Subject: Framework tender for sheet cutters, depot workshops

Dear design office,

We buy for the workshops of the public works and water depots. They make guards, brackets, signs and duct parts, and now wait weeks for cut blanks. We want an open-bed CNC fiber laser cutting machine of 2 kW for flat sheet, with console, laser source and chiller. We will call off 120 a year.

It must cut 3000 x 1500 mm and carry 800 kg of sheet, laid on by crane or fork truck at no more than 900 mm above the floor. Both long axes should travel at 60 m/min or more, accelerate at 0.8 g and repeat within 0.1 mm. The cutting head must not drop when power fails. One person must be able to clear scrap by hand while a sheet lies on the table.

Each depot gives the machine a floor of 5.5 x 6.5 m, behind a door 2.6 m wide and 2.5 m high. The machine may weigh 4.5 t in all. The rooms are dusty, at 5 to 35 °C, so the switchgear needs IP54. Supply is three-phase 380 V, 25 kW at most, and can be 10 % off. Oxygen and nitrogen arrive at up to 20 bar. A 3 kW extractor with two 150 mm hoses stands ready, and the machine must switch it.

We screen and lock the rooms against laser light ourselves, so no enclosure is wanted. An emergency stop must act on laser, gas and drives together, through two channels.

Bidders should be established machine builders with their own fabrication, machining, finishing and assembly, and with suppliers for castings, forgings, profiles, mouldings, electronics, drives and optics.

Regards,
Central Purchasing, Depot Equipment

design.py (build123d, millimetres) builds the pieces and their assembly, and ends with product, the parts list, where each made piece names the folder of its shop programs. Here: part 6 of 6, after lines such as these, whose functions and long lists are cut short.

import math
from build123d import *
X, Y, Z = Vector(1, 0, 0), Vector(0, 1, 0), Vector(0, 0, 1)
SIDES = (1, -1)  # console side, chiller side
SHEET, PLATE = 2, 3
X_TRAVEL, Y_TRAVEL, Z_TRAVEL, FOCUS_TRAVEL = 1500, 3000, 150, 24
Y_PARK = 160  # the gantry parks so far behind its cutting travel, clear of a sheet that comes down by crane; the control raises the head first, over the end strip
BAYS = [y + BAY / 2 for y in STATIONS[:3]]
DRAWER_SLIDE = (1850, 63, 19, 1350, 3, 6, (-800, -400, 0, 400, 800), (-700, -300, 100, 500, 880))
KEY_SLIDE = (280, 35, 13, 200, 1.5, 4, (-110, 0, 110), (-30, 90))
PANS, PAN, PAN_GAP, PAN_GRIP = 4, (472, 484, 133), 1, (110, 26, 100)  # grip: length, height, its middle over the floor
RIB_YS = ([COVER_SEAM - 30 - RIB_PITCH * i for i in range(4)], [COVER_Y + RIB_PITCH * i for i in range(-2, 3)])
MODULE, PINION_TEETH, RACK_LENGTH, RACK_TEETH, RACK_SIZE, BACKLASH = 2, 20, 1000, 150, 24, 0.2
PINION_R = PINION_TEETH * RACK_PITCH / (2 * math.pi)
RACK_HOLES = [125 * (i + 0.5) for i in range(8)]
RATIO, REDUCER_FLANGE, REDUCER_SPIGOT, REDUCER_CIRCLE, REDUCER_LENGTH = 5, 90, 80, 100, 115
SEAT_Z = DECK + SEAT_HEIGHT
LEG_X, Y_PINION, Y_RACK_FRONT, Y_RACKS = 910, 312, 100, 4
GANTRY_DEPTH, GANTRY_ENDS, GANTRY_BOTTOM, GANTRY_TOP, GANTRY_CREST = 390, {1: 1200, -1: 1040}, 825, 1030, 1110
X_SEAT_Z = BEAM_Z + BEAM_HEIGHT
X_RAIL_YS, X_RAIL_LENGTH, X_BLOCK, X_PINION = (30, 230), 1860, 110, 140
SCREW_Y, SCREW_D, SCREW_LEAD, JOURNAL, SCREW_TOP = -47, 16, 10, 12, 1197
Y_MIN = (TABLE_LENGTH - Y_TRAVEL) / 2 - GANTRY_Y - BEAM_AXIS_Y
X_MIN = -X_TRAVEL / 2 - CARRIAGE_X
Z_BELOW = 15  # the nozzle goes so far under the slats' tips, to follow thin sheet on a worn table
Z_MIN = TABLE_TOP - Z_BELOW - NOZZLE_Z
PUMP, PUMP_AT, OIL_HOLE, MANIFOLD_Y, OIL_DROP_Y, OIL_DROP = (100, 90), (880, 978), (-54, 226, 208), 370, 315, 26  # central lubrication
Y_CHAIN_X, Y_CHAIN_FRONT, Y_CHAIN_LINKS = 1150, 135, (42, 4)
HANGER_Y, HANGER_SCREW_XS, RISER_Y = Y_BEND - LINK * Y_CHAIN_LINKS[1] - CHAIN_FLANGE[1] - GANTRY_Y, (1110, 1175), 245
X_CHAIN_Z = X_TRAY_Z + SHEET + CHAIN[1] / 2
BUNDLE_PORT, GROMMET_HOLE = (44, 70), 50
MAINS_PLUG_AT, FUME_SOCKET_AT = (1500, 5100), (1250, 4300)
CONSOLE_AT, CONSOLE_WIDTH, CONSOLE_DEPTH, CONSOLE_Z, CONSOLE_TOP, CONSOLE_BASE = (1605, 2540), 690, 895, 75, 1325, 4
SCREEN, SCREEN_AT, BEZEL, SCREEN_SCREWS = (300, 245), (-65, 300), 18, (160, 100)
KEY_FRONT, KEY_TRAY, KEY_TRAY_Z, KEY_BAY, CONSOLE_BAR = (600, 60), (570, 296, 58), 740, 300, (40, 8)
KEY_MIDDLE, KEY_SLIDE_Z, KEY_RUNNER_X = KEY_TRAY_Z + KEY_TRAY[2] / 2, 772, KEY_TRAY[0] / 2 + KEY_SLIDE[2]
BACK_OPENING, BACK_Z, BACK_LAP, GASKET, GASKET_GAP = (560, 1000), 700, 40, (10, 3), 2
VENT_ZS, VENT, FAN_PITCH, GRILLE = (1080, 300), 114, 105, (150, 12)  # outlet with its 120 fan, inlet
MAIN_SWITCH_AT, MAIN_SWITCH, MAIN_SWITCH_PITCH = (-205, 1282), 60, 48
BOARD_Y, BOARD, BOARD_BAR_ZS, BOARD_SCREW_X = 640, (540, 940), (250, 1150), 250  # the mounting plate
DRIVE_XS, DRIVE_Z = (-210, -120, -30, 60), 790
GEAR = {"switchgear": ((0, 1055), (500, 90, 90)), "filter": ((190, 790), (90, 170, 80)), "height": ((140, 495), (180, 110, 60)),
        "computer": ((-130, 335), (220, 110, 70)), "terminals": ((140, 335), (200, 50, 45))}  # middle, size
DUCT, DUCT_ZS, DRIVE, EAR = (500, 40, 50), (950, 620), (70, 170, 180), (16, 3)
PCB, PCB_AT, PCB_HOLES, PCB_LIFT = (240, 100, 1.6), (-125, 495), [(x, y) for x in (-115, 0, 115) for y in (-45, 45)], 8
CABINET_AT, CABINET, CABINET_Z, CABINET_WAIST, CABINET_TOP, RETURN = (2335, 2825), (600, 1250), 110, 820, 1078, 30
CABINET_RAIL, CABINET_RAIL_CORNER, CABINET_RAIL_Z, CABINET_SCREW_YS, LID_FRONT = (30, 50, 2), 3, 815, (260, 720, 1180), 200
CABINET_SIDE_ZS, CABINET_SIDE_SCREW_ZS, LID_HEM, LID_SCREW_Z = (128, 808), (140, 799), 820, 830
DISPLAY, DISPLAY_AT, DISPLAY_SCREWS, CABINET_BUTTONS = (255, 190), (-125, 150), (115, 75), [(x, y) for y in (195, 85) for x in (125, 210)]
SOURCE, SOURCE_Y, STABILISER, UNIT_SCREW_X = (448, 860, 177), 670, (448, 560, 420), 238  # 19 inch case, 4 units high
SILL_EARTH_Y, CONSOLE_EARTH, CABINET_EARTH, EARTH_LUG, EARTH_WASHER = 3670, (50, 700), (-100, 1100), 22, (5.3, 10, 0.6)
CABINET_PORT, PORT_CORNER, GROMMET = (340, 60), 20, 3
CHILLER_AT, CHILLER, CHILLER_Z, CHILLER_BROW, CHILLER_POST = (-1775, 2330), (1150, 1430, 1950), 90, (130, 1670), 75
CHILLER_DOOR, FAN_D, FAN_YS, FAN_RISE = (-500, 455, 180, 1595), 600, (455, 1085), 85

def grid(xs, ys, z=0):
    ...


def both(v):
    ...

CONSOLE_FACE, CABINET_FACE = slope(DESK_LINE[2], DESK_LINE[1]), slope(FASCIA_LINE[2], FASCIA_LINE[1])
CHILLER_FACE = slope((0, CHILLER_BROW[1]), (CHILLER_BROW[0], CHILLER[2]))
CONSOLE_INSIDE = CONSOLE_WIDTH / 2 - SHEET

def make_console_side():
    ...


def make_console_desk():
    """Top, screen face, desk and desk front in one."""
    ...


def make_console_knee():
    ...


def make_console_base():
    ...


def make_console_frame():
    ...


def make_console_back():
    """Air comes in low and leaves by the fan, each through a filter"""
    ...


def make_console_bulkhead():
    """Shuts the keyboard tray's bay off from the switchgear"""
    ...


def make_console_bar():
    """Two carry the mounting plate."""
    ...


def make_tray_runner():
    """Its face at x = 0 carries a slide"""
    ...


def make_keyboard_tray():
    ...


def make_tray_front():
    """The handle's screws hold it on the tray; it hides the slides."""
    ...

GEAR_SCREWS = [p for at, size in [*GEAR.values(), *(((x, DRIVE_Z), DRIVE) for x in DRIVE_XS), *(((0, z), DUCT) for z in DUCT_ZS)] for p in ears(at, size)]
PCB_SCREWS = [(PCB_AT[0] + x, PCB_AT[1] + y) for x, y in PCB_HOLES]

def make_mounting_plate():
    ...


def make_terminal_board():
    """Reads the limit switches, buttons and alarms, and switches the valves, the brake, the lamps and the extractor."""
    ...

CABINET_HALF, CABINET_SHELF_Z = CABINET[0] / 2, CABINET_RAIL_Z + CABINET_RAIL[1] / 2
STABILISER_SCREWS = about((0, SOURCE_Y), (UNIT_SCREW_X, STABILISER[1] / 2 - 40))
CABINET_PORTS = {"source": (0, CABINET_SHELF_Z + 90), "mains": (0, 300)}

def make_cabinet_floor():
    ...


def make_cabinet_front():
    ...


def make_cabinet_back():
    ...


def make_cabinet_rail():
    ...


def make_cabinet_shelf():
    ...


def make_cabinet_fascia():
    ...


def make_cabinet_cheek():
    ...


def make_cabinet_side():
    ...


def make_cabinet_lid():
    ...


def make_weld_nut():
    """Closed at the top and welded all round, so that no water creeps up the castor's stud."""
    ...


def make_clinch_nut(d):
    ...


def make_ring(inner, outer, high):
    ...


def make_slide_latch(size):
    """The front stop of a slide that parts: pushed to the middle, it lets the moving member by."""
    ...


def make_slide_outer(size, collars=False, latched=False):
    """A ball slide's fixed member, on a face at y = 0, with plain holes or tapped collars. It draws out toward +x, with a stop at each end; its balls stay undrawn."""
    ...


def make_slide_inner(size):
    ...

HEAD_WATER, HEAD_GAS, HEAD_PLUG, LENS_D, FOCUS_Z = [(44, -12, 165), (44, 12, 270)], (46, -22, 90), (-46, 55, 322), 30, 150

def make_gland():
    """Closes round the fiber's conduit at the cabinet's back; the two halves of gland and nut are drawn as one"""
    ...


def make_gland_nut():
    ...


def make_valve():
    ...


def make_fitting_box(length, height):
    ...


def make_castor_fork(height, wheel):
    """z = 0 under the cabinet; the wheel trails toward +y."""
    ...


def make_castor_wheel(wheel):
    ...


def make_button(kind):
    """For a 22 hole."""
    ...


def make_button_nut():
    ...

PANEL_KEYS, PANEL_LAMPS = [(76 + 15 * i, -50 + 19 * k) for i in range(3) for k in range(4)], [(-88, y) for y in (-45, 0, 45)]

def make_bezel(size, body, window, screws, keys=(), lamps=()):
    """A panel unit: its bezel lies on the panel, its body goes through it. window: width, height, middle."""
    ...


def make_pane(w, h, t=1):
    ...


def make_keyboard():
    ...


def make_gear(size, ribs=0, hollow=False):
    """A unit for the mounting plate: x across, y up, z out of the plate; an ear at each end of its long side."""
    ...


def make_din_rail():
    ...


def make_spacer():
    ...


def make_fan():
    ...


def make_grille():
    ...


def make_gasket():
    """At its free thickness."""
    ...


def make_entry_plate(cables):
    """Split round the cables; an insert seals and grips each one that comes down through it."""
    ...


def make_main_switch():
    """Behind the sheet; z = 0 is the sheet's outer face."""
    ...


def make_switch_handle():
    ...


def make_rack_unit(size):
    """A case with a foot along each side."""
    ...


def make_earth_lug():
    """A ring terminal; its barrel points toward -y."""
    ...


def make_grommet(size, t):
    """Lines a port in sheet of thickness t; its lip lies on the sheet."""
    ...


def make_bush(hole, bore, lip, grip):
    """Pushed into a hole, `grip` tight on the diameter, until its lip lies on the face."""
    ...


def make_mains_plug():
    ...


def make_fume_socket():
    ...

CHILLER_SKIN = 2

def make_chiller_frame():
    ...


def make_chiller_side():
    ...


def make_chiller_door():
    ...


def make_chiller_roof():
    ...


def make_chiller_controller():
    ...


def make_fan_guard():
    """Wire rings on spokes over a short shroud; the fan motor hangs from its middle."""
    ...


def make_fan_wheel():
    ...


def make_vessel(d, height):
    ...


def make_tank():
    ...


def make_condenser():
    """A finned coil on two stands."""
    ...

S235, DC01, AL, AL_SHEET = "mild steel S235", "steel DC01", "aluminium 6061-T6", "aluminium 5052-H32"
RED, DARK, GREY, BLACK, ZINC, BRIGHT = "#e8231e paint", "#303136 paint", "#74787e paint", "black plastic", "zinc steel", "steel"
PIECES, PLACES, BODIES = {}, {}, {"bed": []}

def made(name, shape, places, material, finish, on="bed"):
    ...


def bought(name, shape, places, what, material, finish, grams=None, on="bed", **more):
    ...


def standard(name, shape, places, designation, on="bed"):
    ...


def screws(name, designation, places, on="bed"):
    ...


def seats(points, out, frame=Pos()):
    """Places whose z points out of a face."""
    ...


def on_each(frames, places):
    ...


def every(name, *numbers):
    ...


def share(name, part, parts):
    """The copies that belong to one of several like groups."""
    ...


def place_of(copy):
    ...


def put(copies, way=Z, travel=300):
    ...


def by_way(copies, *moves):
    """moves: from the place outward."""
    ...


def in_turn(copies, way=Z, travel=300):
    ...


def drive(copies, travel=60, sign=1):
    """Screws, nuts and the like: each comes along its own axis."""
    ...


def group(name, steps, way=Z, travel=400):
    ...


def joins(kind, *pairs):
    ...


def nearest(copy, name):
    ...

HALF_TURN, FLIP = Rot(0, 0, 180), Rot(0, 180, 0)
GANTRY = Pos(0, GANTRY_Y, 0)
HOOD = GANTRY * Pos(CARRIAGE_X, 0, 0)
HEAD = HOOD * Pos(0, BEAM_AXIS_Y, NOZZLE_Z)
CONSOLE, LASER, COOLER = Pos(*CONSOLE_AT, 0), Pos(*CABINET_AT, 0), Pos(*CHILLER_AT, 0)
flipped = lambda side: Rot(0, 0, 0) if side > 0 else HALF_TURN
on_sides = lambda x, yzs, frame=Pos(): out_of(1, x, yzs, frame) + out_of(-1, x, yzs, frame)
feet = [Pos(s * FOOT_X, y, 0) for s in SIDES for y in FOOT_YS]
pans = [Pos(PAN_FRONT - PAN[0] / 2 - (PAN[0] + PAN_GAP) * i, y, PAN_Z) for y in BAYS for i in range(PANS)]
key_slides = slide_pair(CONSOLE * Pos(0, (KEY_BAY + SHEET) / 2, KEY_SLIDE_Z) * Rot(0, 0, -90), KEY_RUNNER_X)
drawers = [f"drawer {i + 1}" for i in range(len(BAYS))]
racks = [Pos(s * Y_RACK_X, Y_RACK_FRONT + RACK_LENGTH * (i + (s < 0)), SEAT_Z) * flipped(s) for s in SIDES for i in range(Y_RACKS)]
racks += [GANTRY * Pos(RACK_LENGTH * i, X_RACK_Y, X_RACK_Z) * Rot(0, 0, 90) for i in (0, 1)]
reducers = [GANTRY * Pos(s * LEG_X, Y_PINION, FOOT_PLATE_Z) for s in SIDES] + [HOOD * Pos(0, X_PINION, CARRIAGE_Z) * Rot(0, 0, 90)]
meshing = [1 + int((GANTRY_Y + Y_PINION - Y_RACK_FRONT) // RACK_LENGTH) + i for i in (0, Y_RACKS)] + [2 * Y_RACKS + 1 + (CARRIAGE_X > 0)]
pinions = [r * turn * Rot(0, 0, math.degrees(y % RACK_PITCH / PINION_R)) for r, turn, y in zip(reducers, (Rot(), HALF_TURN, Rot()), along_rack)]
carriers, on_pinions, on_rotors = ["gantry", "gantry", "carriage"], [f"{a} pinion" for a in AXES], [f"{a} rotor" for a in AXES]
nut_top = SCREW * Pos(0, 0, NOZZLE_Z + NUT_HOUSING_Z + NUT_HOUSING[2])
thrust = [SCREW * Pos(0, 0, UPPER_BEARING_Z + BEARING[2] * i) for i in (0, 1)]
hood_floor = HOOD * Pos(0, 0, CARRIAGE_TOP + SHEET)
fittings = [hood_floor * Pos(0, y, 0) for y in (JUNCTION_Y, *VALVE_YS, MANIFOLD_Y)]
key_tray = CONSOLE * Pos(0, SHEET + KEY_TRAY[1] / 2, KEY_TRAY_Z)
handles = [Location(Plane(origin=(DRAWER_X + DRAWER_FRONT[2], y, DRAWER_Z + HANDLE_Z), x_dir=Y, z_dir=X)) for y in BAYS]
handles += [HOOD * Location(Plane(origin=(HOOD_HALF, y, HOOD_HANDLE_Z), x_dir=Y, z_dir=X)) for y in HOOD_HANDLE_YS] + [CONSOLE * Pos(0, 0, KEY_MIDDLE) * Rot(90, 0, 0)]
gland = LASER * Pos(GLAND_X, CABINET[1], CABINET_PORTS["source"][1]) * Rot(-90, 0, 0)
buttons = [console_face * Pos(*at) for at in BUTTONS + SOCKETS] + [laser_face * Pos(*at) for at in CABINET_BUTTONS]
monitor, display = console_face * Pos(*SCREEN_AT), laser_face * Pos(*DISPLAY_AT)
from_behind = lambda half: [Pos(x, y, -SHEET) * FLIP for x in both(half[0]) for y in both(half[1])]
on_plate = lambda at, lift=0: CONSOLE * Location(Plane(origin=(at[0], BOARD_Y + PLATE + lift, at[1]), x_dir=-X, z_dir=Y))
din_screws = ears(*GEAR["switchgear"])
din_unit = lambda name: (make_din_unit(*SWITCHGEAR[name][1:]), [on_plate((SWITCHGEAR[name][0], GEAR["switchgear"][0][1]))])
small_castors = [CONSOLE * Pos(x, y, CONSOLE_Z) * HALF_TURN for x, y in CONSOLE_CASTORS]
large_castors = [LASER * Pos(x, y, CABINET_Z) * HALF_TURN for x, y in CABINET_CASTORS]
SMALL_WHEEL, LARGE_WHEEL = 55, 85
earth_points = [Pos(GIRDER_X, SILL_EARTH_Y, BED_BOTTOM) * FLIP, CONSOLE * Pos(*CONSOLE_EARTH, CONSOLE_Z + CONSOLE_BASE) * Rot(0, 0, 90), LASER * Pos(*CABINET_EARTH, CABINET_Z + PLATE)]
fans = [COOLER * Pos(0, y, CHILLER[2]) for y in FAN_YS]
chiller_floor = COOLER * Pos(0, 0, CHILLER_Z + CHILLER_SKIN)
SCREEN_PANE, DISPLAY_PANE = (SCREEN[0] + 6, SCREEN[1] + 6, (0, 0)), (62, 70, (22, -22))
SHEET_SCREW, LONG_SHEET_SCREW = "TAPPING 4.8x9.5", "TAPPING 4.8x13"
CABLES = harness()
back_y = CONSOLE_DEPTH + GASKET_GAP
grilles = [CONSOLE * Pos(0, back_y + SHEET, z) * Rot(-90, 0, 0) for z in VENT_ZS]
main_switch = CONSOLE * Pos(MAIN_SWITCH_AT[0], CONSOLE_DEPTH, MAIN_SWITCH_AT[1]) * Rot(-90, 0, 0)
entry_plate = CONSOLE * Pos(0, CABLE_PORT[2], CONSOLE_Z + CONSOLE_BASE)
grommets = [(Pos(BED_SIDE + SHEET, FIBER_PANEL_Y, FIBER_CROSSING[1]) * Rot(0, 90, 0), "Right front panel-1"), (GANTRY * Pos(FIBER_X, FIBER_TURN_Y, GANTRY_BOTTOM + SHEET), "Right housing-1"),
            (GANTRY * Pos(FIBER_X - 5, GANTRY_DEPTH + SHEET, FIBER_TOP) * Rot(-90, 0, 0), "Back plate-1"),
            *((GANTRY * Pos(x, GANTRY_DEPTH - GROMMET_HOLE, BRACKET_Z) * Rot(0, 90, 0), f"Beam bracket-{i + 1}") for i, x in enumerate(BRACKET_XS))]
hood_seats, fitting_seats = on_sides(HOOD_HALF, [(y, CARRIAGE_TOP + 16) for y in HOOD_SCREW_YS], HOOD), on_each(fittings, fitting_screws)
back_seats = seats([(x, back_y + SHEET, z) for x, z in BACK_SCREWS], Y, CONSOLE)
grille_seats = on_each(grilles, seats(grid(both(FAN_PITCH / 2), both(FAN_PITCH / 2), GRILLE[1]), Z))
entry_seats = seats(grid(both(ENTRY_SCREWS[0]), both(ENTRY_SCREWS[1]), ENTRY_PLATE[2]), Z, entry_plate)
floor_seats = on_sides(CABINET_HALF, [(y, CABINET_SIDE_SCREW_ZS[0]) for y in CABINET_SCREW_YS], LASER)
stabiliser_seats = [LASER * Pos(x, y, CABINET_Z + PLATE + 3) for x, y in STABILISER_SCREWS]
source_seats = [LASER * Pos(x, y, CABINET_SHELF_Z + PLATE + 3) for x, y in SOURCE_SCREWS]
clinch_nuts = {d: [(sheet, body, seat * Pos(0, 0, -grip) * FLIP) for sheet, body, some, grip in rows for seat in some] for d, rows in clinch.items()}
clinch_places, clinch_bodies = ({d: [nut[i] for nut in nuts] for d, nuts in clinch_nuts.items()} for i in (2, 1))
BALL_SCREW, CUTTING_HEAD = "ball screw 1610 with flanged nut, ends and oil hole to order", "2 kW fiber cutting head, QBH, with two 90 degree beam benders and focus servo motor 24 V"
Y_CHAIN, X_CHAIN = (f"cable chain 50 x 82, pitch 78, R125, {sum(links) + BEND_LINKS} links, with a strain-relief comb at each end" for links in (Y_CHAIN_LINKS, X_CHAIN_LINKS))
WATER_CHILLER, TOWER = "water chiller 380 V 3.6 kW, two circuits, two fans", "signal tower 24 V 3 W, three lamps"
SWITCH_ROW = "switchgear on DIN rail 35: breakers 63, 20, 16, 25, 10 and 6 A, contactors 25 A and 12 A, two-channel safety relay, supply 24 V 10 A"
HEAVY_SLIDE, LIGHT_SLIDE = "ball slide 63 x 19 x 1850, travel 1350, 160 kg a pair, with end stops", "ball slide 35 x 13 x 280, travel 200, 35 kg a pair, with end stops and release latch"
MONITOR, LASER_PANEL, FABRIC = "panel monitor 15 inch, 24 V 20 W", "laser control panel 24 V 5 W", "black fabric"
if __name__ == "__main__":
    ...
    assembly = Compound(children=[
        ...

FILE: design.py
        *bought("Gas valve", make_valve(), fittings[1:3], "solenoid valve 24 V 8 W, 25 bar, with check valve", "brass C360", "brass", 450, "carriage"),  # Gas valve
        *bought("Gas regulator", make_fitting_box(60, 90), fittings[3:4], "proportional pressure regulator 24 V 4 W, 25 bar", AL, "aluminium", 500, "carriage"),  # Gas regulator
        *bought("Oil manifold", make_fitting_box(40, 30), fittings[4:], "metering oil manifold, eight outlets", AL, "aluminium", 150, "carriage"),  # Oil manifold
        *screws("Fitting screw", "ISO7380 M5x8", fitting_seats, "carriage"),  # Fitting screw
        *made("Console base", make_console_base(), [CONSOLE * Pos(0, 0, CONSOLE_Z)], S235, RED),  # Console base
        *made("Console side", make_console_side(), [CONSOLE * Pos(s * (CONSOLE_INSIDE + SHEET / 2), 0, 0) for s in SIDES], DC01, RED),  # Console side
        *made("Console knee", make_console_knee(), [CONSOLE], DC01, RED),  # Console knee
        *made("Console desk", make_console_desk(), [CONSOLE], DC01, RED),  # Console desk
        *made("Console frame", make_console_frame(), [CONSOLE * Pos(0, CONSOLE_DEPTH, 0)], DC01, RED),  # Console frame
        *made("Console bulkhead", make_console_bulkhead(), [CONSOLE * Pos(0, KEY_BAY, 0)], DC01, RED),  # Console bulkhead
        *made("Console bar", make_console_bar(), [CONSOLE * Pos(0, BOARD_Y, z) for z in BOARD_BAR_ZS], S235, RED),  # Console bar
        *made("Tray runner", make_tray_runner(), [CONSOLE * Pos(s * KEY_RUNNER_X, (KEY_BAY + SHEET) / 2, KEY_SLIDE_Z) * flipped(s) for s in SIDES], S235, RED),  # Tray runner
        *made("Console back", make_console_back(), [CONSOLE * Pos(0, back_y, 0)], DC01, RED),  # Console back
        *bought("Back gasket", make_gasket(), [CONSOLE * Pos(0, back_y, BACK_Z)], "self-adhesive EPDM foam seal 10 x 3", "foam", "black rubber"),  # Back gasket
        *bought("Back spacer", make_ring(5.3, 10, GASKET_GAP), [p * Pos(0, 0, -SHEET - GASKET_GAP) for p in back_seats], "self-retaining spacer 5.3 x 10 x 2", "PA6", BLACK),  # Back spacer
        *made("Keyboard tray", make_keyboard_tray(), [key_tray], DC01, "#8c939c paint", "keyboard tray"),  # Keyboard tray
        *made("Tray front", make_tray_front(), [CONSOLE * Pos(0, 0, KEY_MIDDLE)], DC01, "#8c939c paint", "keyboard tray"),  # Tray front
        *bought("Tray slide", make_slide_outer(KEY_SLIDE, latched=True), key_slides, LIGHT_SLIDE, DC01, ZINC, 170),  # Tray slide
        *bought("Tray slide latch", make_slide_latch(KEY_SLIDE), key_slides, LIGHT_SLIDE, "acetal (POM)", BLACK),  # Tray slide latch
        *bought("Tray slide inner", make_slide_inner(KEY_SLIDE), key_slides, LIGHT_SLIDE, DC01, ZINC, 130, "keyboard tray"),  # Tray slide inner
        *screws("Tray slide screw", "ISO7380 M4x8", on_each(key_slides, seats(grid(KEY_SLIDE[6], [KEY_SLIDE[4]]), Y))),  # Tray slide screw
        *screws("Keyboard tray screw", "ISO7380 M4x8", on_each(key_slides, seats(grid(KEY_SLIDE[7], [KEY_SLIDE[2] + SHEET]), Y)), "keyboard tray"),  # Keyboard tray screw
        *bought("Keyboard", make_keyboard(), [key_tray * Pos(0, -68, SHEET)], "cordless keyboard", "ABS", BLACK, 600, "keyboard tray"),  # Keyboard
        *screws("Console back screw", "ISO7380 M5x10", back_seats),  # Console back screw
        *bought("Console fan", make_fan(), [CONSOLE * Pos(0, back_y, VENT_ZS[0]) * Rot(90, 0, 0)], "fan 120, 24 V 5 W", "PBT-GF30", BLACK, 300),  # Console fan
        *bought("Filter grille", make_grille(), grilles, "filter grille 150 with mat, IP54", "ABS", "grey plastic", 120),  # Filter grille
        *screws("Grille screw", "ISO7380 M4x20", grille_seats),  # Grille screw
        *bought("Main switch", make_main_switch(), [main_switch], "main switch 63 A, 3 poles, with terminals for neutral and earth", "PA6 V0", "grey plastic", 300),  # Main switch
        *bought("Main switch handle", make_switch_handle(), [main_switch], "rotary handle 64 for a padlock, IP65", "PA6 V0", "#d41420 plastic", 60),  # Main switch handle
        *screws("Main switch screw", "ISO7380 M4x12", seats(grid(both(MAIN_SWITCH_PITCH / 2), both(MAIN_SWITCH_PITCH / 2), 4), Z, main_switch)),  # Main switch screw
        *bought("Small castor", make_castor_fork(CONSOLE_Z, SMALL_WHEEL), small_castors, "swivel castor 55 with brake, M12", S235, "blackened steel"),  # Small castor
        *bought("Small castor wheel", make_castor_wheel(SMALL_WHEEL), [c * Pos(0, 0.3 * SMALL_WHEEL, SMALL_WHEEL / 2 - CONSOLE_Z) for c in small_castors], "swivel castor 55 with brake, M12", "PA6", BLACK),  # Small castor wheel
        *bought("Large castor", make_castor_fork(CABINET_Z, LARGE_WHEEL), large_castors, "swivel castor 85 with brake, M12", S235, ZINC),  # Large castor
        *bought("Large castor wheel", make_castor_wheel(LARGE_WHEEL), [c * Pos(0, 0.3 * LARGE_WHEEL, LARGE_WHEEL / 2 - CABINET_Z) for c in large_castors], "swivel castor 85 with brake, M12", "PA6", "#4a4a4e plastic"),  # Large castor wheel
        *bought("Castor nut", make_weld_nut(), [c * Pos(0, 0, CONSOLE_BASE) for c in small_castors] + [c * Pos(0, 0, PLATE) for c in large_castors], "closed-end weld nut M12 x 24", S235, RED),  # Castor nut
        *bought("Monitor", make_bezel([v + 2 * BEZEL for v in SCREEN], SCREEN, SCREEN_PANE, SCREEN_SCREWS), [monitor], MONITOR, "ABS", "#4c5560 plastic", 3000),  # Monitor
        *bought("Monitor screen", make_pane(*SCREEN_PANE[:2]), [monitor * Pos(0, 0, 8)], MONITOR, "glass", "#f2f6fb plastic"),  # Monitor screen
        *bought("Laser panel", make_bezel(DISPLAY, [v - 50 for v in DISPLAY], DISPLAY_PANE, DISPLAY_SCREWS, PANEL_KEYS, PANEL_LAMPS), [display], LASER_PANEL, "ABS", "#3c4a6e plastic", 700),  # Laser panel
        *bought("Laser display", make_pane(*DISPLAY_PANE[:2]), [display * Pos(*DISPLAY_PANE[2], 8)], LASER_PANEL, "glass", "#dde3f0 plastic"),  # Laser display
        *screws("Bezel screw", "ISO7380 M4x8", on_each([monitor], from_behind(SCREEN_SCREWS)) + on_each([display], from_behind(DISPLAY_SCREWS))),  # Bezel screw
        *bought("Stop button", make_button("stop"), [buttons[0], buttons[12]], "emergency stop button 22, 2 NC, 24 V", "PA6", "#d41420 plastic", 60),  # Stop button
        *bought("Key switch", make_button("key"), [buttons[1], buttons[11]], "key switch 22, 24 V", "zinc", "chrome", 70),  # Key switch
        *bought("Push button", make_button("push"), [*buttons[2:8], buttons[13]], "push button 22, red, 24 V", "PA6", "#f04a48 plastic", 40),  # Push button
        *bought("Start button", make_button("push"), buttons[14:], "push button 22, green, 24 V", "PA6", "#1cc060 plastic", 40),  # Start button
        *bought("USB socket", make_button("socket"), buttons[8:11], "panel USB socket 22", "PA6", "#b81c1c plastic", 30),  # USB socket
        *bought("Button nut", make_button_nut(), [b * Pos(0, 0, -SHEET) * FLIP for b in buttons], "ring nut M22x1", "PA6", BLACK),  # Button nut
        *made("Mounting plate", make_mounting_plate(), [CONSOLE * Pos(0, BOARD_Y, 0)], "galvanised steel DX51D", ZINC),  # Mounting plate
        *screws("Mounting plate screw", "ISO4762 M6x10", [on_plate((x, z)) for x in both(BOARD_SCREW_X) for z in BOARD_BAR_ZS]),  # Mounting plate screw
        *bought("Servo drive", make_gear(DRIVE, 3), [on_plate((x, DRIVE_Z)) for x in DRIVE_XS], "servo drive 220 V 1 kW, 7.6 A rated, 23 A peak, with safe torque off", "ABS V0", "#d8d4c8 plastic", 1600),  # Servo drive
        *bought("Mains filter", make_gear(GEAR["filter"][1]), [on_plate(GEAR["filter"][0])], "mains filter 30 A", AL, "aluminium", 1200),  # Mains filter
        *bought("Height controller", make_gear(GEAR["height"][1]), [on_plate(GEAR["height"][0])], "capacitive height controller 24 V 10 W, with Ethernet, servo port and limit inputs", AL, "#2c3440 paint", 700),  # Height controller
        *bought("Computer", make_gear(GEAR["computer"][1], 14), [on_plate(GEAR["computer"][0])], "industrial computer with motion card, 24 V 60 W", AL, "#202226 paint", 2500),  # Computer
        *bought("Terminal strip", make_gear(GEAR["terminals"][1], 24), [on_plate(GEAR["terminals"][0])], "terminal strip, 25 ways, 24 A, with earth terminals for 10 mm2", "PA6 V0", "grey plastic", 400),  # Terminal strip
        *bought("Wire duct", make_gear(DUCT, 19, True), [on_plate((0, z)) for z in DUCT_ZS], "slotted wire duct 40 x 50", "PVC", "#6c84b4 plastic"),  # Wire duct
        *bought("DIN rail", make_din_rail(), [on_plate(GEAR["switchgear"][0])], SWITCH_ROW, DC01, ZINC),  # DIN rail
        *bought("Main breaker", *din_unit("Main breaker"), SWITCH_ROW, "PA6 V0", "#e4e4e0 plastic", 450),  # Main breaker
        *bought("Branch breakers", *din_unit("Branch breakers"), SWITCH_ROW, "PA6 V0", "#e4e4e0 plastic", 750),  # Branch breakers
        *bought("Contactor", *din_unit("Contactor"), SWITCH_ROW, "PA6 V0", "#3a3c40 plastic", 400),  # Contactor
        *bought("Safety relay", *din_unit("Safety relay"), SWITCH_ROW, "PA6 V0", "#e6c21a plastic", 200),  # Safety relay
        *bought("Fume contactor", *din_unit("Fume contactor"), SWITCH_ROW, "PA6 V0", "#3a3c40 plastic", 200),  # Fume contactor
        *bought("Power supply", *din_unit("Power supply"), SWITCH_ROW, AL, "aluminium", 1000),  # Power supply
        *screws("Gear screw", "ISO7380 M4x10", [on_plate(at, 1 if at in din_screws else EAR[1]) for at in GEAR_SCREWS]),  # Gear screw
        *made("Terminal board", make_terminal_board(), [on_plate(PCB_AT, PCB_LIFT)], "FR4", "green plastic"),  # Terminal board
        *bought("Board spacer", make_spacer(), [on_plate(at) for at in PCB_SCREWS], "nylon spacer 3.2 x 6 x 8", "PA6", "white plastic"),  # Board spacer
        *screws("Board screw", "ISO4762 M3x14", [on_plate(at, PCB_LIFT + PCB[2]) for at in PCB_SCREWS]),  # Board screw
        *bought("Mains plug", make_mains_plug(), [Pos(*MAINS_PLUG_AT, 0)], "plug CEE 63 A, 5 poles: 380 V between phases, 220 V to neutral", "PA6 V0", "#c0281e plastic", 900),  # Mains plug
        *bought("Fume socket", make_fume_socket(), [Pos(*FUME_SOCKET_AT, 0)], "coupler CEE 16 A, 5 poles, 380 V", "PA6 V0", "#c0281e plastic", 250),  # Fume socket
        # Laser cabinet
        *made("Cabinet floor", make_cabinet_floor(), [LASER * Pos(0, 0, CABINET_Z)], DC01, RED),  # Cabinet floor
        *made("Cabinet front", make_cabinet_front(), [LASER], DC01, RED),  # Cabinet front
        *made("Cabinet back", make_cabinet_back(), [LASER * Pos(0, CABINET[1], 0) * HALF_TURN], DC01, RED),  # Cabinet back
        *made("Cabinet rail", make_cabinet_rail(), [LASER * Pos(s * (CABINET_HALF - SHEET - CABINET_RAIL[0] / 2), 0, CABINET_RAIL_Z) for s in SIDES], S235, RED),  # Cabinet rail
        *made("Cabinet shelf", make_cabinet_shelf(), [LASER * Pos(0, 0, CABINET_SHELF_Z)], DC01, RED),  # Cabinet shelf
        *made("Cabinet fascia", make_cabinet_fascia(), [LASER], DC01, RED),  # Cabinet fascia
        *made("Cabinet cheek", make_cabinet_cheek(), [LASER * Pos(s * (CABINET_HALF - SHEET / 2), 0, 0) for s in SIDES], DC01, RED),  # Cabinet cheek
        *made("Cabinet side", make_cabinet_side(), [LASER * Pos(s * (CABINET_HALF - SHEET / 2), 0, 0) for s in SIDES], DC01, "#3e3836 paint"),  # Cabinet side
        *made("Cabinet lid", make_cabinet_lid(), [LASER], DC01, "#4e4a4a paint"),  # Cabinet lid
        *screws("Cabinet screw", SHEET_SCREW, on_sides(CABINET_HALF, [(y, z) for y in CABINET_SCREW_YS for z in (CABINET_SIDE_SCREW_ZS[1], LID_SCREW_Z)], LASER)),  # Cabinet screw
        *screws("Cabinet floor screw", "ISO7380 M5x8", floor_seats),  # Cabinet floor screw
        *bought("Laser source", make_rack_unit(SOURCE), [LASER * Pos(0, SOURCE_Y, CABINET_SHELF_Z + PLATE)], "fiber laser source 2000 W, 380 V 7 kW, water-cooled, with two-channel safety interlock and a fiber cable rated for bending on 140 in cable chains", AL, "#d4d6da paint", 70000),  # Laser source
        *bought("Stabiliser", make_rack_unit(STABILISER), [LASER * Pos(0, SOURCE_Y, CABINET_Z + PLATE)], "voltage stabiliser 380 V 10 kVA", DC01, "#b8bcc0 paint", 60000),  # Stabiliser
        *screws("Stabiliser screw", "ISO4762 M5x10", stabiliser_seats),  # Stabiliser screw
        *screws("Source screw", "ISO4762 M5x10", source_seats),  # Source screw
        *bought("Fiber gland", make_gland(), [gland], "split gland M40x1.5 for two-part corrugated conduit 20", "PA6", BLACK),  # Fiber gland
        *bought("Gland nut", make_gland_nut(), [gland * Pos(0, 0, -SHEET) * FLIP], "split lock nut M40x1.5", "PA6", BLACK),  # Gland nut
        # Clinch nuts, earth points and cable ports
        *standard("Clinch nut", make_clinch_nut(5), clinch_places[5], "CLINCH M5", clinch_bodies[5]),  # Clinch nut
        *standard("Small clinch nut", make_clinch_nut(4), clinch_places[4], "CLINCH M4", clinch_bodies[4]),  # Small clinch nut
        *bought("Earth washer", make_ring(*EARTH_WASHER), earth_points, "toothed lock washer DIN 6798 A 5.3", "spring steel", ZINC),  # Earth washer
        *bought("Earth lug", make_earth_lug(), [p * Pos(0, 0, EARTH_WASHER[2]) for p in earth_points], "ring terminal M5, 10 mm2", "copper", "copper"),  # Earth lug
        *screws("Earth screw", "ISO4762 M5x8", [p * Pos(0, 0, EARTH_WASHER[2] + 1) for p in earth_points]),  # Earth screw
        *bought("Entry plate", make_entry_plate(CABLES), [entry_plate], "split cable entry plate 260 x 80 with seals and strain relief, IP54", "PA6 V0", BLACK, 450),  # Entry plate
        *screws("Entry plate screw", "ISO4762 M5x25", entry_seats),  # Entry plate screw
        *bought("Cable grommet", make_bush(GROMMET_HOLE, 42, 58, 0.6), [p for p, _ in grommets], "split push-in grommet 50", "rubber EPDM", "black rubber", on=["bed"] + ["gantry"] * (len(grommets) - 1)),  # Cable grommet
        *bought("Bundle grommet", make_grommet(BUNDLE_PORT, SHEET), [GANTRY * Pos(Y_CHAIN_X, RISER_Y, GANTRY_BOTTOM + SHEET), GANTRY * Pos(Y_CHAIN_X, GANTRY_DEPTH + SHEET, X_CHAIN_Z) * Rot(-90, 0, 0)],
                "cable grommet 44 x 70", "rubber EPDM", "black rubber", on="gantry"),  # Bundle grommet
        *bought("Oil grommet", make_bush(OIL_DROP, 21, 32, 0.5), [hood_floor * Pos(0, OIL_DROP_Y, 0)], "push-in grommet 26", "rubber EPDM", "black rubber", on="carriage"),  # Oil grommet
        *bought("Cabinet grommet", make_grommet(CABINET_PORT, SHEET), [LASER * Pos(x, CABINET[1], z) * Rot(-90, 0, 0) for x, z in CABINET_PORTS.values()], "cable grommet 340 x 60", "rubber EPDM", "black rubber"),  # Cabinet grommet
        # Chiller
        *bought("Chiller frame", make_chiller_frame(), [COOLER], WATER_CHILLER, DC01, "#5a5c62 paint", 60000),  # Chiller frame
        *bought("Chiller side", make_chiller_side(), [COOLER * Pos(s * (CHILLER[0] - CHILLER_SKIN) / 2, 0, 0) for s in SIDES], WATER_CHILLER, DC01, "#ee4a38 paint", 16000),  # Chiller side
        *bought("Chiller door", make_chiller_door(), [COOLER], WATER_CHILLER, DC01, "#f4442c paint", 10000),  # Chiller door
        *bought("Chiller roof", make_chiller_roof(), [COOLER * Pos(0, 0, CHILLER[2])], WATER_CHILLER, DC01, "#ee4a38 paint", 6000),  # Chiller roof
        *bought("Chiller hinge", make_pane(70, 90, 14), [COOLER * Pos(CHILLER_DOOR[1], 0, z) * Rot(90, 0, 0) for z in (400, 1380)], WATER_CHILLER, "zinc", BLACK, 200),  # Chiller hinge
        *bought("Chiller lock", make_pane(36, 135, 10), [COOLER * Pos(CHILLER_DOOR[0] + 70, 0, 1020) * Rot(90, 0, 0)], WATER_CHILLER, "zinc", BLACK, 200),  # Chiller lock
        *bought("Chiller controller", make_chiller_controller(), [COOLER * Location(CHILLER_FACE) * Pos(0, 165, 0)], WATER_CHILLER, "ABS", "#e8eaf2 plastic", 500),  # Chiller controller
        *bought("Chiller fan guard", make_fan_guard(), fans, WATER_CHILLER, S235, "#18181c paint", 5000),  # Chiller fan guard
        *bought("Chiller fan", make_fan_wheel(), fans, WATER_CHILLER, AL_SHEET, "#18181c paint", 2000),  # Chiller fan
        *bought("Chiller compressor", make_vessel(240, 450), [chiller_floor * Pos(280, 950, 0)], WATER_CHILLER, S235, "#18181c paint", 36000),  # Chiller compressor
        *bought("Chiller pump", make_vessel(160, 330), [chiller_floor * Pos(280, 400, 0)], WATER_CHILLER, "stainless steel 304", BRIGHT, 12000),  # Chiller pump
        *bought("Chiller tank", make_tank(), [chiller_floor * Pos(-250, 500, 0)], WATER_CHILLER, "stainless steel 304", BRIGHT, 16000),  # Chiller tank
        *bought("Chiller condenser", make_condenser(), [chiller_floor * Pos(0, CHILLER[1] - 20, 0)], WATER_CHILLER, "copper", "copper", 22000),  # Chiller condenser
    ])

    # ==================================================================== Welds and other joins
    BED_WELDS = [(c, s) for c in every("Tie") for s in every("Sill")] + [(c, g) for c in every("Cross member") + every("Funnel plate") for g in ("Right girder-1", "Left girder-1")]
    BED_WELDS += [(c, s) for c in every("Drawer runner") for s in every("Sill")] + [("Deck tube-1", "Cross member-5")]

    for i, beam in enumerate(("Right girder-1", "Left girder-1")):
        BED_WELDS += [(c, f"Sill-{i + 1}") for name in ("Post", "Foot pad", "Lifting lug") for c in share(name, i, 2)]
        BED_WELDS += [(c, beam) for name in ("Post", "Rail seat", "Rack seat", "Front cap", "Rear cap") for c in share(name, i, 2)] + [(f"Fume spigot-{i + 1}", f"Rear cap-{i + 1}")]
    TABLE_WELDS = [(c, s) for c in every("Table end") + every("Divider") for s in every("Table side")] + [(c, nearest(c, "Table side")) for c in every("Table lug")]
    TABLE_WELDS += [(c, other) for i in (0, 1) for c in share("Comb", i, 2) for other in (f"Table end-{i + 1}", "Divider-1")]
    COVER_WELDS = [("Front cover-1", "Right corner cover-1"), ("Front cover-1", "Left corner cover-1"),
                   ("Hood end-1", "Hood-1"), ("Right head cover-1", "Left head cover-1"), ("Head front-1", "Right head cover-1"), ("Head front-1", "Left head cover-1"), ("Skirt rail-1", "Front cover-1")]
    ribbed = [cover for ys, pair in zip(RIB_YS, (("Right corner cover-1", "Left corner cover-1"), every("Side cover"))) for cover in pair for _ in ys]
    COVER_WELDS += [*zip(every("Cover rib"), ribbed), *zip(every("Seam strap"), every("Side cover"))]
    DRAWER_WELDS = [(c, f"{name}-{i + 1}") for i in range(len(BAYS)) for c in share("Drawer rail", i, len(BAYS)) for name in ("Drawer end", "Drawer front")]
    CONSOLE_WELDS = [(c, s) for c in ("Console base-1", "Console knee-1", "Console desk-1", "Console frame-1", "Console bulkhead-1", *every("Console bar")) for s in every("Console side")]
    SHELL = ["Console base-1", "Console knee-1", "Console bulkhead-1", "Console desk-1", "Console frame-1"]
    CONSOLE_WELDS += zip(SHELL, SHELL[1:] + SHELL[:1])  # these seams close the switchgear's room all round
    CONSOLE_WELDS += [(c, other) for c in every("Tray runner") for other in ("Console bulkhead-1", "Console desk-1")] + [(c, "Console base-1") for c in share("Castor nut", 0, 2)]
    CABINET_WELDS = [(c, wall) for c in ("Cabinet floor-1", *every("Cabinet rail")) for wall in ("Cabinet front-1", "Cabinet back-1")]
    CABINET_WELDS += [("Cabinet shelf-1", c) for c in every("Cabinet rail")] + [(f"Cabinet cheek-{i}", c) for i in (1, 2) for c in ("Cabinet fascia-1", f"Cabinet rail-{i}")]
    CABINET_WELDS += [(c, "Cabinet floor-1") for c in share("Castor nut", 1, 2)]
    CLINCHED = [(f"{name}-{i}", sheet) for name, d in (("Clinch nut", 5), ("Small clinch nut", 4)) for i, (sheet, _, _) in enumerate(clinch_nuts[d], 1)]
    BELLOWS = [(f"Folding bellows Y {end}-{s + 1}", f"Y end frame-{2 * i + s + 1}", f"Y leg frame-{2 * i + s + 1}") for i, end in enumerate(("front", "rear")) for s in (0, 1)]
    BELLOWS += [(f"Folding bellows X {end}-1", f"X end frame-{i + 1}", f"X hood frame-{i + 1}") for i, end in enumerate(("left", "right"))]

    # ==================================================================== Order of assembly
    unit = lambda what: [c for name, entry in PIECES.items() if entry.get("bought") == what for c in every(name)]

    def rack_drive(i):
        """Built on the bench, lowered through its window, and pushed into mesh."""
        n, out_of_mesh = i + 1, Plane(racks[meshing[i] - 1]).x_dir * (2 * MODULE + 0.5)
        steps = (put([f"Reducer-{n}", f"Reducer output-{n}", f"Reducer input-{n}"]) + put([f"Reducer plate-{n}"], -Z, 100) + drive(share("Reducer screw", i, 3))
                 + put([f"Pinion key-{n}"], Plane(pinions[i]).x_dir, 20) + put([f"Pinion-{n}"], -Z, 50) + put([f"Pinion washer-{n}"], -Z, 20) + drive([f"Pinion screw-{n}"]))
        return [{"group": f"drive {n}", "steps": steps}] + by_way([f"@drive {n}"], out_of_mesh, Z * 300) + drive(share("Mesh washer", i, 3), 20) + drive(share("Mesh screw", i, 3))

    def rack_motor(i, name, n):
        return put([f"{name}-{n}", f"{name} rotor-{n}"], Z, 80) + drive(share("Motor screw", i, 3), 200) + drive([f"Hub screw-{i + 1}"])

    def sidewise(name, travel=300):
        return [step for i, s in enumerate(SIDES) for step in put(share(name, i, 2), s * X, travel)]

    def stop_fittings(first, last, switch):
        return (put(every("Stop block")[first:last]) + drive(every("Stop screw")[2 * first:2 * last], 130) + drive(every("Buffer")[first:last], 20)
                + put(share("Limit switch", switch, 3)) + drive(share("Switch screw", switch, 3)))

    def earth(n, *way_out):
        return [step for name in ("Earth washer", "Earth lug", "Earth screw") for step in (by_way([f"{name}-{n}"], *way_out) if way_out else drive([f"{name}-{n}"], 20))]

    def with_nuts(sheet, way=Z, travel=300):
        return group(f"{sheet} with nuts", put([sheet]) + drive([nut for nut, other in CLINCHED if other == sheet], 10), way, travel)

    def handle(*numbers):
        return drive(every("Handle", *numbers), 30) + drive([c for n in numbers for c in share("Handle screw", n - 1, len(handles))], 20)

    ORDER = (put("Sill") + put("Tie") + put("Foot pad", -Z, 30) + sidewise("Lifting lug", 50) + put("Drawer runner") + put("Post")
             + put(["Right girder-1", "Left girder-1"]) + put("Cross member") + put("Funnel plate") + put("Deck tube") + in_turn(every("Rail seat") + every("Rack seat"))
             + put("Front cap", -Y, 50) + put("Rear cap", Y, 50) + put("Fume spigot", Y, 50))
    for i in range(len(feet)):
        ORDER += group(f"foot {i + 1}", put([f"Levelling foot-{i + 1}"]) + put([f"Foot nut-{i + 1}"], Z, 60) + put([f"Foot washer-{i + 1}"], Z, 60), -Z, 60)
    ORDER += put("Y rail") + drive("Y rail screw") + put(every("Y block", 2, 4), Y, 860) + by_way(every("Y block", 1, 3), (0, -2760, 0), (0, 0, 200))
    ORDER += put(every("Rack", 1, 3, 5, 7)) + put(every("Rack", 2, 4, 6, 8)) + drive(every("Rack screw")[:2 * Y_RACKS * len(RACK_HOLES)]) + stop_fittings(0, 4, 0)
    for i, name in enumerate(drawers):
        mine = lambda piece: share(piece, i, len(BAYS))
        ORDER += group(name, put(mine("Drawer rail")) + put(mine("Drawer end"), Z, 80) + put(mine("Drawer front"), X, 30) + handle(i + 1)
                       + [step for pair, s in zip(zip(mine("Drawer slide"), mine("Drawer slide inner")), SIDES) for step in put(list(pair), -s * Y, 40)]
                       + drive(mine("Drawer screw"), 30) + put(mine("Scrap pan")), X, 2000) + drive(mine("Runner screw"), 30)
    ORDER += drive(["Lead grommet-1"], 20) + group("table", put("Table side") + put(every("Table end") + every("Divider")) + put("Table lug") + put("Comb")) + drive("Table screw")
    ORDER += put("Beam shield") + put("End shield") + drive("Shield screw", 30) + put("Divider bar") + put("Slat") + put("Rear deck")
    for i in (0, 1):
        ORDER += group(f"leg {i + 1}", put([f"Foot plate-{i + 1}"]) + drive([f"Rack oiler-{i + 1}"], 20)
                       + group(f"dowelled leg {i + 1}", put([f"Leg-{i + 1}"]) + drive([f"Foot dowel-{i + 1}", f"Beam dowel-{i + 1}", *share("Leg diamond dowel", i, 2)], 30), Z, 50)
                       + drive(share("Leg screw", i, 2)), Z, 200)
    ORDER += drive("Y block washer", 20) + drive("Y block screw", 350) + rack_drive(0) + rack_drive(1) + rack_motor(0, "Y motor", 1) + rack_motor(1, "Y motor", 2)
    ORDER += by_way(every("Right leg cover"), (0, 0, 10), (15, 0, 0), (0, 0, 400)) + put("Left leg cover") + drive("Leg cover screw", 30) + put(["Right housing-1"], X) + put(["Left housing-1"], -X) + drive("Housing screw", 30)
    ORDER += drive(["Cable grommet-2", "Bundle grommet-1"], 20) + group("beam", put("Beam") + put("Apron", -Z, 20) + drive("Apron screw", 20)) + drive("Beam screw", 200) + put("X rail") + drive("X rail screw")
    ORDER += by_way(every("X block", 1, 3), (-810, 0, 0), (0, 0, 200)) + by_way(every("X block", 2, 4), (940, 0, 0), (0, 0, 200))
    ORDER += in_turn(every("Rack", 9, 10)) + drive(every("Rack screw")[2 * Y_RACKS * len(RACK_HOLES):]) + stop_fittings(4, 6, 1)
    ORDER += [step for c in every("Beam bracket") for step in with_nuts(c)] + drive(every("Cable grommet")[3:], 20) + drive("Bracket screw") + put("Fascia", -Y, 50) + drive("Fascia screw") + put("Back plate", Y, 50) + drive("Back plate screw") + drive("Housing flange screw")
    ORDER += drive(["Cable grommet-3", "Bundle grommet-2"], 20) + in_turn("Cross tray", Y, 50) + drive("Cross tray screw", 30) + put("Oil pump", Y, 50) + drive("Oil pump screw", 120)
    ORDER += group("carriage", put("Carriage plate") + drive(["Rack oiler-3"], 20) + drive(["Carriage dowel-1", "Z diamond dowel-3"], 30) + put("Gusset") + drive("Gusset screw"), Z, 200) + drive("X block screw")
    ORDER += rack_drive(2) + rack_motor(2, "X motor", 1)
    # The foot bearing is driven up to the screw's shoulder by a sleeve on its inner ring, through the throat of its block.
    ORDER += group("Z unit", put("Z base") + put("Z rail", -Y, 50) + drive("Z rail screw") + put(every("Z block", 1, 3), -Z, 120) + put(every("Z block", 2, 4), Z, 250)
                   + put(["Bearing block-1"], -Y, 80) + put(["Bearing dowel-1", "Z diamond dowel-1"], Y, 30) + drive(share("Bearing block screw", 0, 2), 80) + put(["Foot bearing outer-1", "Foot bearing inner-1"], Z, 30) + put(["Z buffer-1"], Z, 30)
                   + group("screw", put(["Ball screw-1", "Ball nut-1"]) + put("Nut housing", -Z, 140) + drive("Ball nut screw", 30), Z, 400)
                   + put(["Z buffer-2"], Z, 120) + put(["Bearing block-2"], Z, 120) + put(["Bearing dowel-2", "Z diamond dowel-2"], Y, 30) + drive(share("Bearing block screw", 1, 2), 80)
                   + put(["Thrust bearing outer-1", "Thrust bearing inner-1"], Z, 80) + put(["Thrust bearing outer-2", "Thrust bearing inner-2"], Z, 80)
                   + put("Lock nut", Z, 80) + put("Bearing cap", Z, 80) + drive("Bearing cap screw") + put("Coupling", Z, 60) + drive(["Motor plate dowel-1", "Z diamond dowel-4"], 30) + put("Z motor plate", Z, 40) + drive("Motor plate screw")
                   + put(["Z motor-1", "Z motor rotor-1"], Z, 60) + drive("Z motor screw") + drive("Coupling screw") + put("Z slide", -Y, 30) + drive("Z block screw") + drive("Nut housing screw")
                   + put(share("Limit switch", 2, 3), -Y, 80) + drive(share("Switch screw", 2, 3), 80) + put("Spatter guard", -Z, 20) + drive("Guard screw", 20), -Y, 150) + drive("Z base screw", 100)
    ORDER += put("Switch flag", -Y, 20) + drive("Flag screw", 20) + put(unit(CUTTING_HEAD), -Y, 400) + drive("Head screw", 130) + with_nuts("Hood floor-1") + drive("Hood floor screw") + drive("Oil grommet", 20)
    ORDER += put(["Junction box-1", *every("Gas valve"), "Gas regulator-1", "Oil manifold-1"]) + drive("Fitting screw") + with_nuts("Chain anchor-1", -X, 100) + drive("Anchor screw", 20)
    ORDER += [{"put": unit(X_CHAIN), "in_place": "threaded"}] + drive("Chain foot screw", 30) + drive("X chain head screw", 30)  # all lines are connected before the hood goes on
    ORDER += group("hood", put("Hood") + put("Hood end", Y, 30) + handle(4, 5)) + drive("Hood tab screw", 30) + drive("Hood screw", 30)
    ORDER += group("head cover", put("Right head cover") + put("Left head cover", -X, 50) + with_nuts("Head front-1", -Y, 30) + put("Lens door", -Y, 30) + drive("Lens door screw")
                   + drive("Cover grip") + drive("Grip screw") + put(unit(TOWER), Z, 30) + drive("Tower nut", 20), Z, 600) + drive("Head cover screw", 30)
    ORDER += put("Y end frame") + put(share("Y leg frame", 0, 2), -Y, 100) + put(share("Y leg frame", 1, 2), Y, 100) + put("X end frame") + put(["X hood frame-1"], -X, 100) + put(["X hood frame-2"], X, 100)
    ORDER += drive("Leg frame front screw", 30) + drive("Leg frame rear screw", 30) + drive("Y end frame screw", 30) + drive("Hood frame screw", 30) + drive("X end frame screw", 30)
    ORDER += [{"put": [cloth], "in_place": "opened"} for cloth, _, _ in BELLOWS]  # each is bonded to its frames on the bench and screwed on with them; here it follows them
    ORDER += put(["Right front panel-1", "Right rear panel-1"], X, 100) + put(["Left front panel-1", "Left rear panel-1"], -X, 100) + drive("Panel screw", 30) + drive(every("Lead grommet", 2, 3) + ["Cable grommet-1"], 20)
    ORDER += put("End panel", Y, 150) + drive("End panel screw") + drive("Deck screw") + put("Gas inlet", Y, 50) + drive("Gas inlet screw")
    ribs_of = lambda *covers: [rib for rib, cover in zip(every("Cover rib"), ribbed) if cover in covers]
    for cover, strap, s in zip(every("Side cover"), every("Seam strap"), SIDES):
        ORDER += group(f"{cover} with ribs", put([cover]) + put([*ribs_of(cover), strap], -s * X, 100), s * X, 130)
    ORDER += [{"group": "nose", "steps": put("Front cover") + put("Skirt rail", Y, 50) + put("Right corner cover", X, 100) + put("Left corner cover", -X, 100)
               + put(ribs_of("Right corner cover-1", "Left corner cover-1"), -Z, 200)}] + by_way(["@nose"], (0, -40, 0), (0, 0, 700))
    ORDER += drive("Cover screw", 30) + drive("Seam screw", 30) + put("End strip", Z, 30) + put("Side strip", Z, 30) + drive("Strip screw", 30)
    ORDER += with_nuts("Chain hanger-1", -Z, 30) + drive("Hanger screw", 30) + in_turn("Chain tray", X, 200) + drive("Tray screw") + put("Conduit clip", X, 50) + drive("Clip screw", 20) + put("Conduit", -Y, 3700) + drive("Conduit bush", 20) + earth(1)
    ORDER += [{"put": unit(Y_CHAIN), "in_place": "threaded"}] + drive("Y chain foot screw", 30) + drive("Y chain head screw", 30) + put("Tray end", -Y, 80) + drive("Tray end screw", 30) + drive("Tray lip screw", 30)

    # The keyboard slides part at their stop latches: the moving members go on the tray, and the latches spring aside as it is pushed home.
    keyboard_tray = group("keyboard tray", put("Keyboard tray") + put("Tray front", -Y, 20) + handle(6) + put("Tray slide inner", Y, 320) + drive("Keyboard tray screw", 20) + put("Keyboard"), -Y, 350)
    keyboard_tray[-1]["aside"] = {c: list(Plane(place_of(c)).z_dir * -0.25 * KEY_SLIDE[1]) for c in every("Tray slide latch")}
    panel_fittings = lambda numbers: [c for name in ("Stop button", "Key switch", "Push button", "Start button", "USB socket") for c in every(name) if any(place_of(c) is buttons[n] for n in numbers)]
    ORDER += group("console", with_nuts("Console base-1") + drive(share("Castor nut", 0, 2), 20) + put("Console side") + put("Console bar", Y, 700) + put("Console bulkhead", Z, 400) + put("Tray runner", -Y, 350) + put("Console knee", -Y, 400) + put("Console desk", (0, -1, 1), 500) + with_nuts("Console frame-1", Y, 50)
                   + [step for i in range(1, 5) for step in put([f"Small castor-{i}", f"Small castor wheel-{i}"], -Z, 30)]
                   + earth(2, (0, 0, 250), (0, 400, 0)) + by_way(["Entry plate-1"], (0, 0, 250), (0, 400, 0)) + by_way(every("Entry plate screw"), (0, 0, 250), (0, 400, 0))
                   + by_way(["Main switch-1"], (0, -20, 0), (0, 0, -250), (0, 400, 0)) + drive("Main switch handle", 30) + drive("Main switch screw", 30)
                   + put(unit(MONITOR), CONSOLE_FACE.z_dir, 80) + by_way(share("Bezel screw", 0, 2), CONSOLE_FACE.z_dir * -70, (0, 0, -110), (0, 700, 0))
                   + drive(panel_fittings(range(11))) + by_way(every("Button nut")[:11], CONSOLE_FACE.z_dir * -60, (-120, 0, -110), (0, 700, 0))
                   + group("panel", with_nuts("Mounting plate-1") + put(unit(SWITCH_ROW), Y, 30) + put([*every("Servo drive"), *every("Wire duct"), "Mains filter-1", "Height controller-1", "Computer-1", "Terminal strip-1"], Y, 30)
                           + drive("Gear screw") + put("Board spacer", Y, 20) + put("Terminal board", Y, 20) + drive("Board screw"), Y, 400) + drive("Mounting plate screw")
                   + drive("Back spacer", 10) + group("console back", with_nuts("Console back-1") + put("Back gasket", -Y, 20) + put("Console fan", -Y, 30) + drive("Filter grille", 20) + drive("Grille screw"), Y, 80)
                   + drive("Console back screw")
                   + [step for i in (1, 2) for step in put([f"Tray slide-{i}", f"Tray slide latch-{i}"], -Y, 350)]
                   + [step for i, p in enumerate(key_slides) for step in by_way(share("Tray slide screw", i, 2), Plane(p).y_dir * 40, (0, -350, 0))]
                   + keyboard_tray, X, 1500)
    out_of_cabinet = ((0, 400, 0), (0, 0, 400))
    ORDER += group("laser cabinet", with_nuts("Cabinet floor-1") + drive(share("Castor nut", 1, 2), 20) + put("Cabinet front", -Y, 60) + put("Cabinet back", Y, 60) + put("Cabinet rail") + with_nuts("Cabinet shelf-1") + sidewise("Cabinet cheek", 30) + put("Cabinet fascia", (0, -1, 1), 100)
                   + [step for i in range(1, 5) for step in put([f"Large castor-{i}", f"Large castor wheel-{i}"], -Z, 30)]
                   + earth(3, (0, 0, 80), (700, 0, 0)) + drive("Cabinet grommet", 20) + drive("Fiber gland", 20) + drive("Gland nut", 20)
                   + put(unit(LASER_PANEL), CABINET_FACE.z_dir, 80) + by_way(share("Bezel screw", 1, 2), CABINET_FACE.z_dir * -20, *out_of_cabinet) + drive(panel_fittings(range(11, 15))) + by_way(every("Button nut")[11:], CABINET_FACE.z_dir * -50, *out_of_cabinet)
                   + by_way(["Stabiliser-1"], (0, 0, 60), (700, 0, 0)) + [step for c, (x, _) in zip(every("Stabiliser screw"), STABILISER_SCREWS) for step in by_way([c], (0, 0, 60), (math.copysign(500, x), 0, 0))]
                   + put("Laser source") + drive("Source screw", 20)
                   + sidewise("Cabinet side", 30) + put("Cabinet lid") + drive("Cabinet screw", 30) + drive("Cabinet floor screw", 30), X, 800)
    ORDER += put(unit(WATER_CHILLER), -X, 500) + put("Mains plug") + put("Fume socket")

    # ==================================================================== Joints
    at = lambda place: list(place.position)
    hinge = lambda name, on, place: {"name": name, "type": "hinge", "on": on, "moves": name, "at": at(place), "axis": [0, 0, 1]}
    slide = lambda name, on, moves, place, axis, low, travel: {"name": name, "type": "slide", "on": on, "moves": moves, "at": at(place), "axis": list(axis), "range": [low, low + travel]}
    PINION_TURN = math.degrees(1 / PINION_R)  # degrees a millimetre
    EFFICIENCY = 0.9
    rack_force = lambda torque: round(torque * RATIO * EFFICIENCY * 1000 / PINION_R)
    screw_force = lambda torque: round(torque * 2 * math.pi * EFFICIENCY * 1000 / SCREW_LEAD)
    nozzle = lambda x, y, z, focus=0: {"X": X_MIN + x, "Y": Y_MIN + y, "Z": Z_MIN + Z_BELOW + z, "focus": focus}  # from the front left corner of the cutting area, and over the slats

    product = {
        "name": "Fiber laser cutting machine 3015, 2 kW",
        "yearly": 120,
        "pieces": PIECES,
        "bodies": BODIES,
        "joins": [*joins("weld", *BED_WELDS, *TABLE_WELDS, *DRAWER_WELDS, *COVER_WELDS, *CONSOLE_WELDS, *CABINET_WELDS),  # MIG on tube and bar, TIG on sheet
                  *joins("rests", *((c, comb) for i in (0, 1) for c in share("Slat", i, 2) for comb in share("Comb", i, 2)), ("Keyboard-1", "Keyboard tray-1"), ("Divider bar-1", "Divider-1"),
                         *((c, f"Cross member-{i + 2}") for i in (0, 1) for c in share("Beam shield", i, 2)),
                         *((c, rail) for i in range(len(BAYS)) for c in share("Scrap pan", i, len(BAYS)) for rail in share("Drawer rail", i, len(BAYS)))),
                  *joins("glue", ("Monitor screen-1", "Monitor-1"), ("Laser display-1", "Laser panel-1"), ("Back gasket-1", "Console back-1"), *zip(every("Bundle grommet"), ("Right housing-1", "Back plate-1")), *((c, "Cabinet back-1") for c in every("Cabinet grommet")),
                         *((cloth, frame) for cloth, *frames in BELLOWS for frame in frames), *((f"Z buffer-{i}", f"Bearing block-{i}") for i in (1, 2))),
                  *joins("clamp", *((f"Reducer input-{i + 1}", rotor) for i, rotor in enumerate(("Y motor rotor-1", "Y motor rotor-2", "X motor rotor-1"))),
                         ("Coupling-1", "Ball screw-1"), ("Coupling-1", "Z motor rotor-1"), *((c, "Conduit-1") for c in every("Conduit clip"))),
                  *joins("press", ("Foot bearing inner-1", "Ball screw-1"), *((c, "Conduit-1") for c in every("Conduit bush")), *zip(every("Lead grommet"), ("Right girder-1", "Rear cap-1", "Right girder-1")),
                         *CLINCHED, *zip(every("Cable grommet"), (sheet for _, sheet in grommets)), ("Oil grommet-1", "Hood floor-1"),
                         *((c, "Carriage plate-1") for c in every("Carriage dowel") + every("Z diamond dowel", 3)), *((c, "Z base-1") for c in every("Bearing dowel") + every("Motor plate dowel") + every("Z diamond dowel", 1, 2, 4)),
                         *((c, nearest(c, "Leg")) for c in every("Foot dowel") + every("Beam dowel") + every("Leg diamond dowel")))],  # all dowels go into H7 with retaining compound; the round ones are m6, drawn at their nominal size
        "joints": [slide("Y", "bed", "gantry", GANTRY * Pos(0, GANTRY_DEPTH / 2, SEAT_Z), Y, Y_MIN, Y_TRAVEL + Y_PARK),
                   slide("X", "gantry", "carriage", HOOD * Pos(0, X_PINION, X_SEAT_Z), X, X_MIN, X_TRAVEL),
                   slide("Z", "carriage", "slide", nut_top, Z, Z_MIN, Z_TRAVEL),
                   slide("focus", "slide", "focus", HEAD * Pos(0, 0, FOCUS_Z), Z, -FOCUS_TRAVEL / 2, FOCUS_TRAVEL),
                   *(hinge(name, on, place) for names in (on_pinions, on_rotors) for name, on, place in zip(names, carriers, reducers)),
                   hinge("Z screw", "carriage", thrust[0]),
                   *(slide(name, "bed", name, pans[PANS * i], X, 0, DRAWER_SLIDE[3]) for i, name in enumerate(drawers)),
                   slide("keyboard tray", "bed", "keyboard tray", key_tray, -Y, 0, KEY_SLIDE[3])],
        "stops": [*({"joint": name, "at": end, "between": [f"Drawer slide inner-{2 * i + 1}", f"Drawer slide-{2 * i + 1}"]} for i, name in enumerate(drawers) for end in (0, DRAWER_SLIDE[3])),
                  *({"joint": "keyboard tray", "at": end, "between": ["Tray slide inner-1", stop]} for end, stop in ((0, "Tray slide-1"), (KEY_SLIDE[3], "Tray slide latch-1")))],
        "couples": [*({"follows": on_pinions[i], "drive": axis, "ratio": way * PINION_TURN, "between": [f"Pinion-{i + 1}", f"Rack-{meshing[i]}"], "unit": True}
                      for i, (axis, way) in enumerate((("Y", 1), ("Y", -1), ("X", -1)))),
                    *({"follows": on_rotors[i], "drive": on_pinions[i], "ratio": RATIO, "between": [f"Reducer input-{i + 1}", f"Reducer output-{i + 1}"], "unit": True} for i in range(3)),
                    {"follows": "Z screw", "drive": "Z", "ratio": -360 / SCREW_LEAD, "between": ["Ball screw-1", "Ball nut-1"], "unit": True}],
        "drives": [{"joint": "Y", "by": ["Y motor-1", "Y motor rotor-1"], "rated": 2 * rack_force(3.2), "peak": 2 * rack_force(9.5), "speed": 1167, "brake": False},
                   {"joint": "X", "by": ["X motor-1", "X motor rotor-1"], "rated": rack_force(2.4), "peak": rack_force(7.2), "speed": 1167, "brake": False},
                   {"joint": "Z", "by": ["Z motor-1", "Z motor rotor-1"], "rated": screw_force(1.27), "peak": screw_force(3.8), "speed": 500, "brake": True},
                   {"joint": "focus", "by": ["Cutting head-1", "Lens carrier-1"], "rated": 20, "peak": 40, "speed": 100, "brake": False}],
        "tools": [{"on": "Nozzle-1", "at": at(HEAD), "payload_kg": 0}],
        "slings": [[cloth, *(("bed", "gantry") if k < 4 else ("gantry", "carriage"))] for k, (cloth, _, _) in enumerate(BELLOWS)],
        # Rails, from the mains plug through the main switch and the main breaker of 63 A:
        #   380 V three-phase, 20 A: stabiliser and laser source, 7 kW.    380 V three-phase, 16 A: chiller, 3.6 kW.    380 V three-phase, 10 A, through the fume contactor: the works' extractor, 3 kW.
        #   220 V, 25 A, through contactor and filter: four servo drives; each feeds its motor by an orange cable of 4 x 1.5 mm2 (Y 17 A, X 14 A, Z 8 A peak) and reads its encoder by a green one.
        #   24 V, 10 A, from the power supply behind a breaker of 6 A: computer, monitor, fan, height controller, safety relay, terminal board, oil pump;
        #   by a cable of 2 x 0.75 mm2 from the terminal strip to the junction box, focus motor and gas regulator.
        # The motion card moves X and Y through the terminal board. The board reads their four limit switches, the six push buttons, the stop circuit and the alarms of laser and Z drive;
        # it switches the gas valves, the three lamps and the fume contactor. The source passes the chiller's alarm on as its own.
        # The computer orders follow, pierce and lift over Ethernet from the height controller, which commands the Z drive and reads the nozzle's gap and the two Z limit switches.
        # Only the Z drive's own contact releases the Z brake (0.3 A from the board, a pair in the Z power cable), so it holds whenever that drive trips.
        # The board's lines to the laser (pulse, emit, power, alarm) go to the source's isolated control port: the board carries 24 V at most.
        # The junction box in the hood shares its four cables out to valves, regulator, Z switches, tower, focus motor and nozzle sensor.
        # Both stop buttons lie in series in the safety relay's two channels; the cabinet's comes by a yellow cable. The relay drops the contactor, opens the source's
        # interlock by the other yellow cable, and cuts the board's safe rail: the valves shut, the brake holds, and a relay behind the console's key parts pulse and emit.
        "cables": CABLES,
        "order": ORDER,
        "show": [{"move": nozzle(150, 400, 130), "seconds": 1.6}, {"move": nozzle(150, 400, 3, -6), "seconds": 0.5}, {"light": True, "seconds": 0.2},
                 {"move": nozzle(1350, 400, 3, -6), "seconds": 0.9, "steady": True}, {"move": nozzle(1350, 1300, 3, -6), "seconds": 0.8, "steady": True},
                 {"move": nozzle(150, 400, 3, -6), "seconds": 1.1, "steady": True}, {"move": nozzle(150, 400, 130, 6), "seconds": 0.4},
                 {"move": {"X": 0, "Y": 0, "Z": 0, "focus": 0}, "seconds": 1.6}],
        "carries": [{"on": every("Slat"), "newtons": 7850}],  # 800 kg of sheet
        "spec": {"grams": 3900000, "volts": 380, "watts": 25000, "ip": 54},  # 25 kW is the most that it may draw; IP54 holds for the console alone
    }
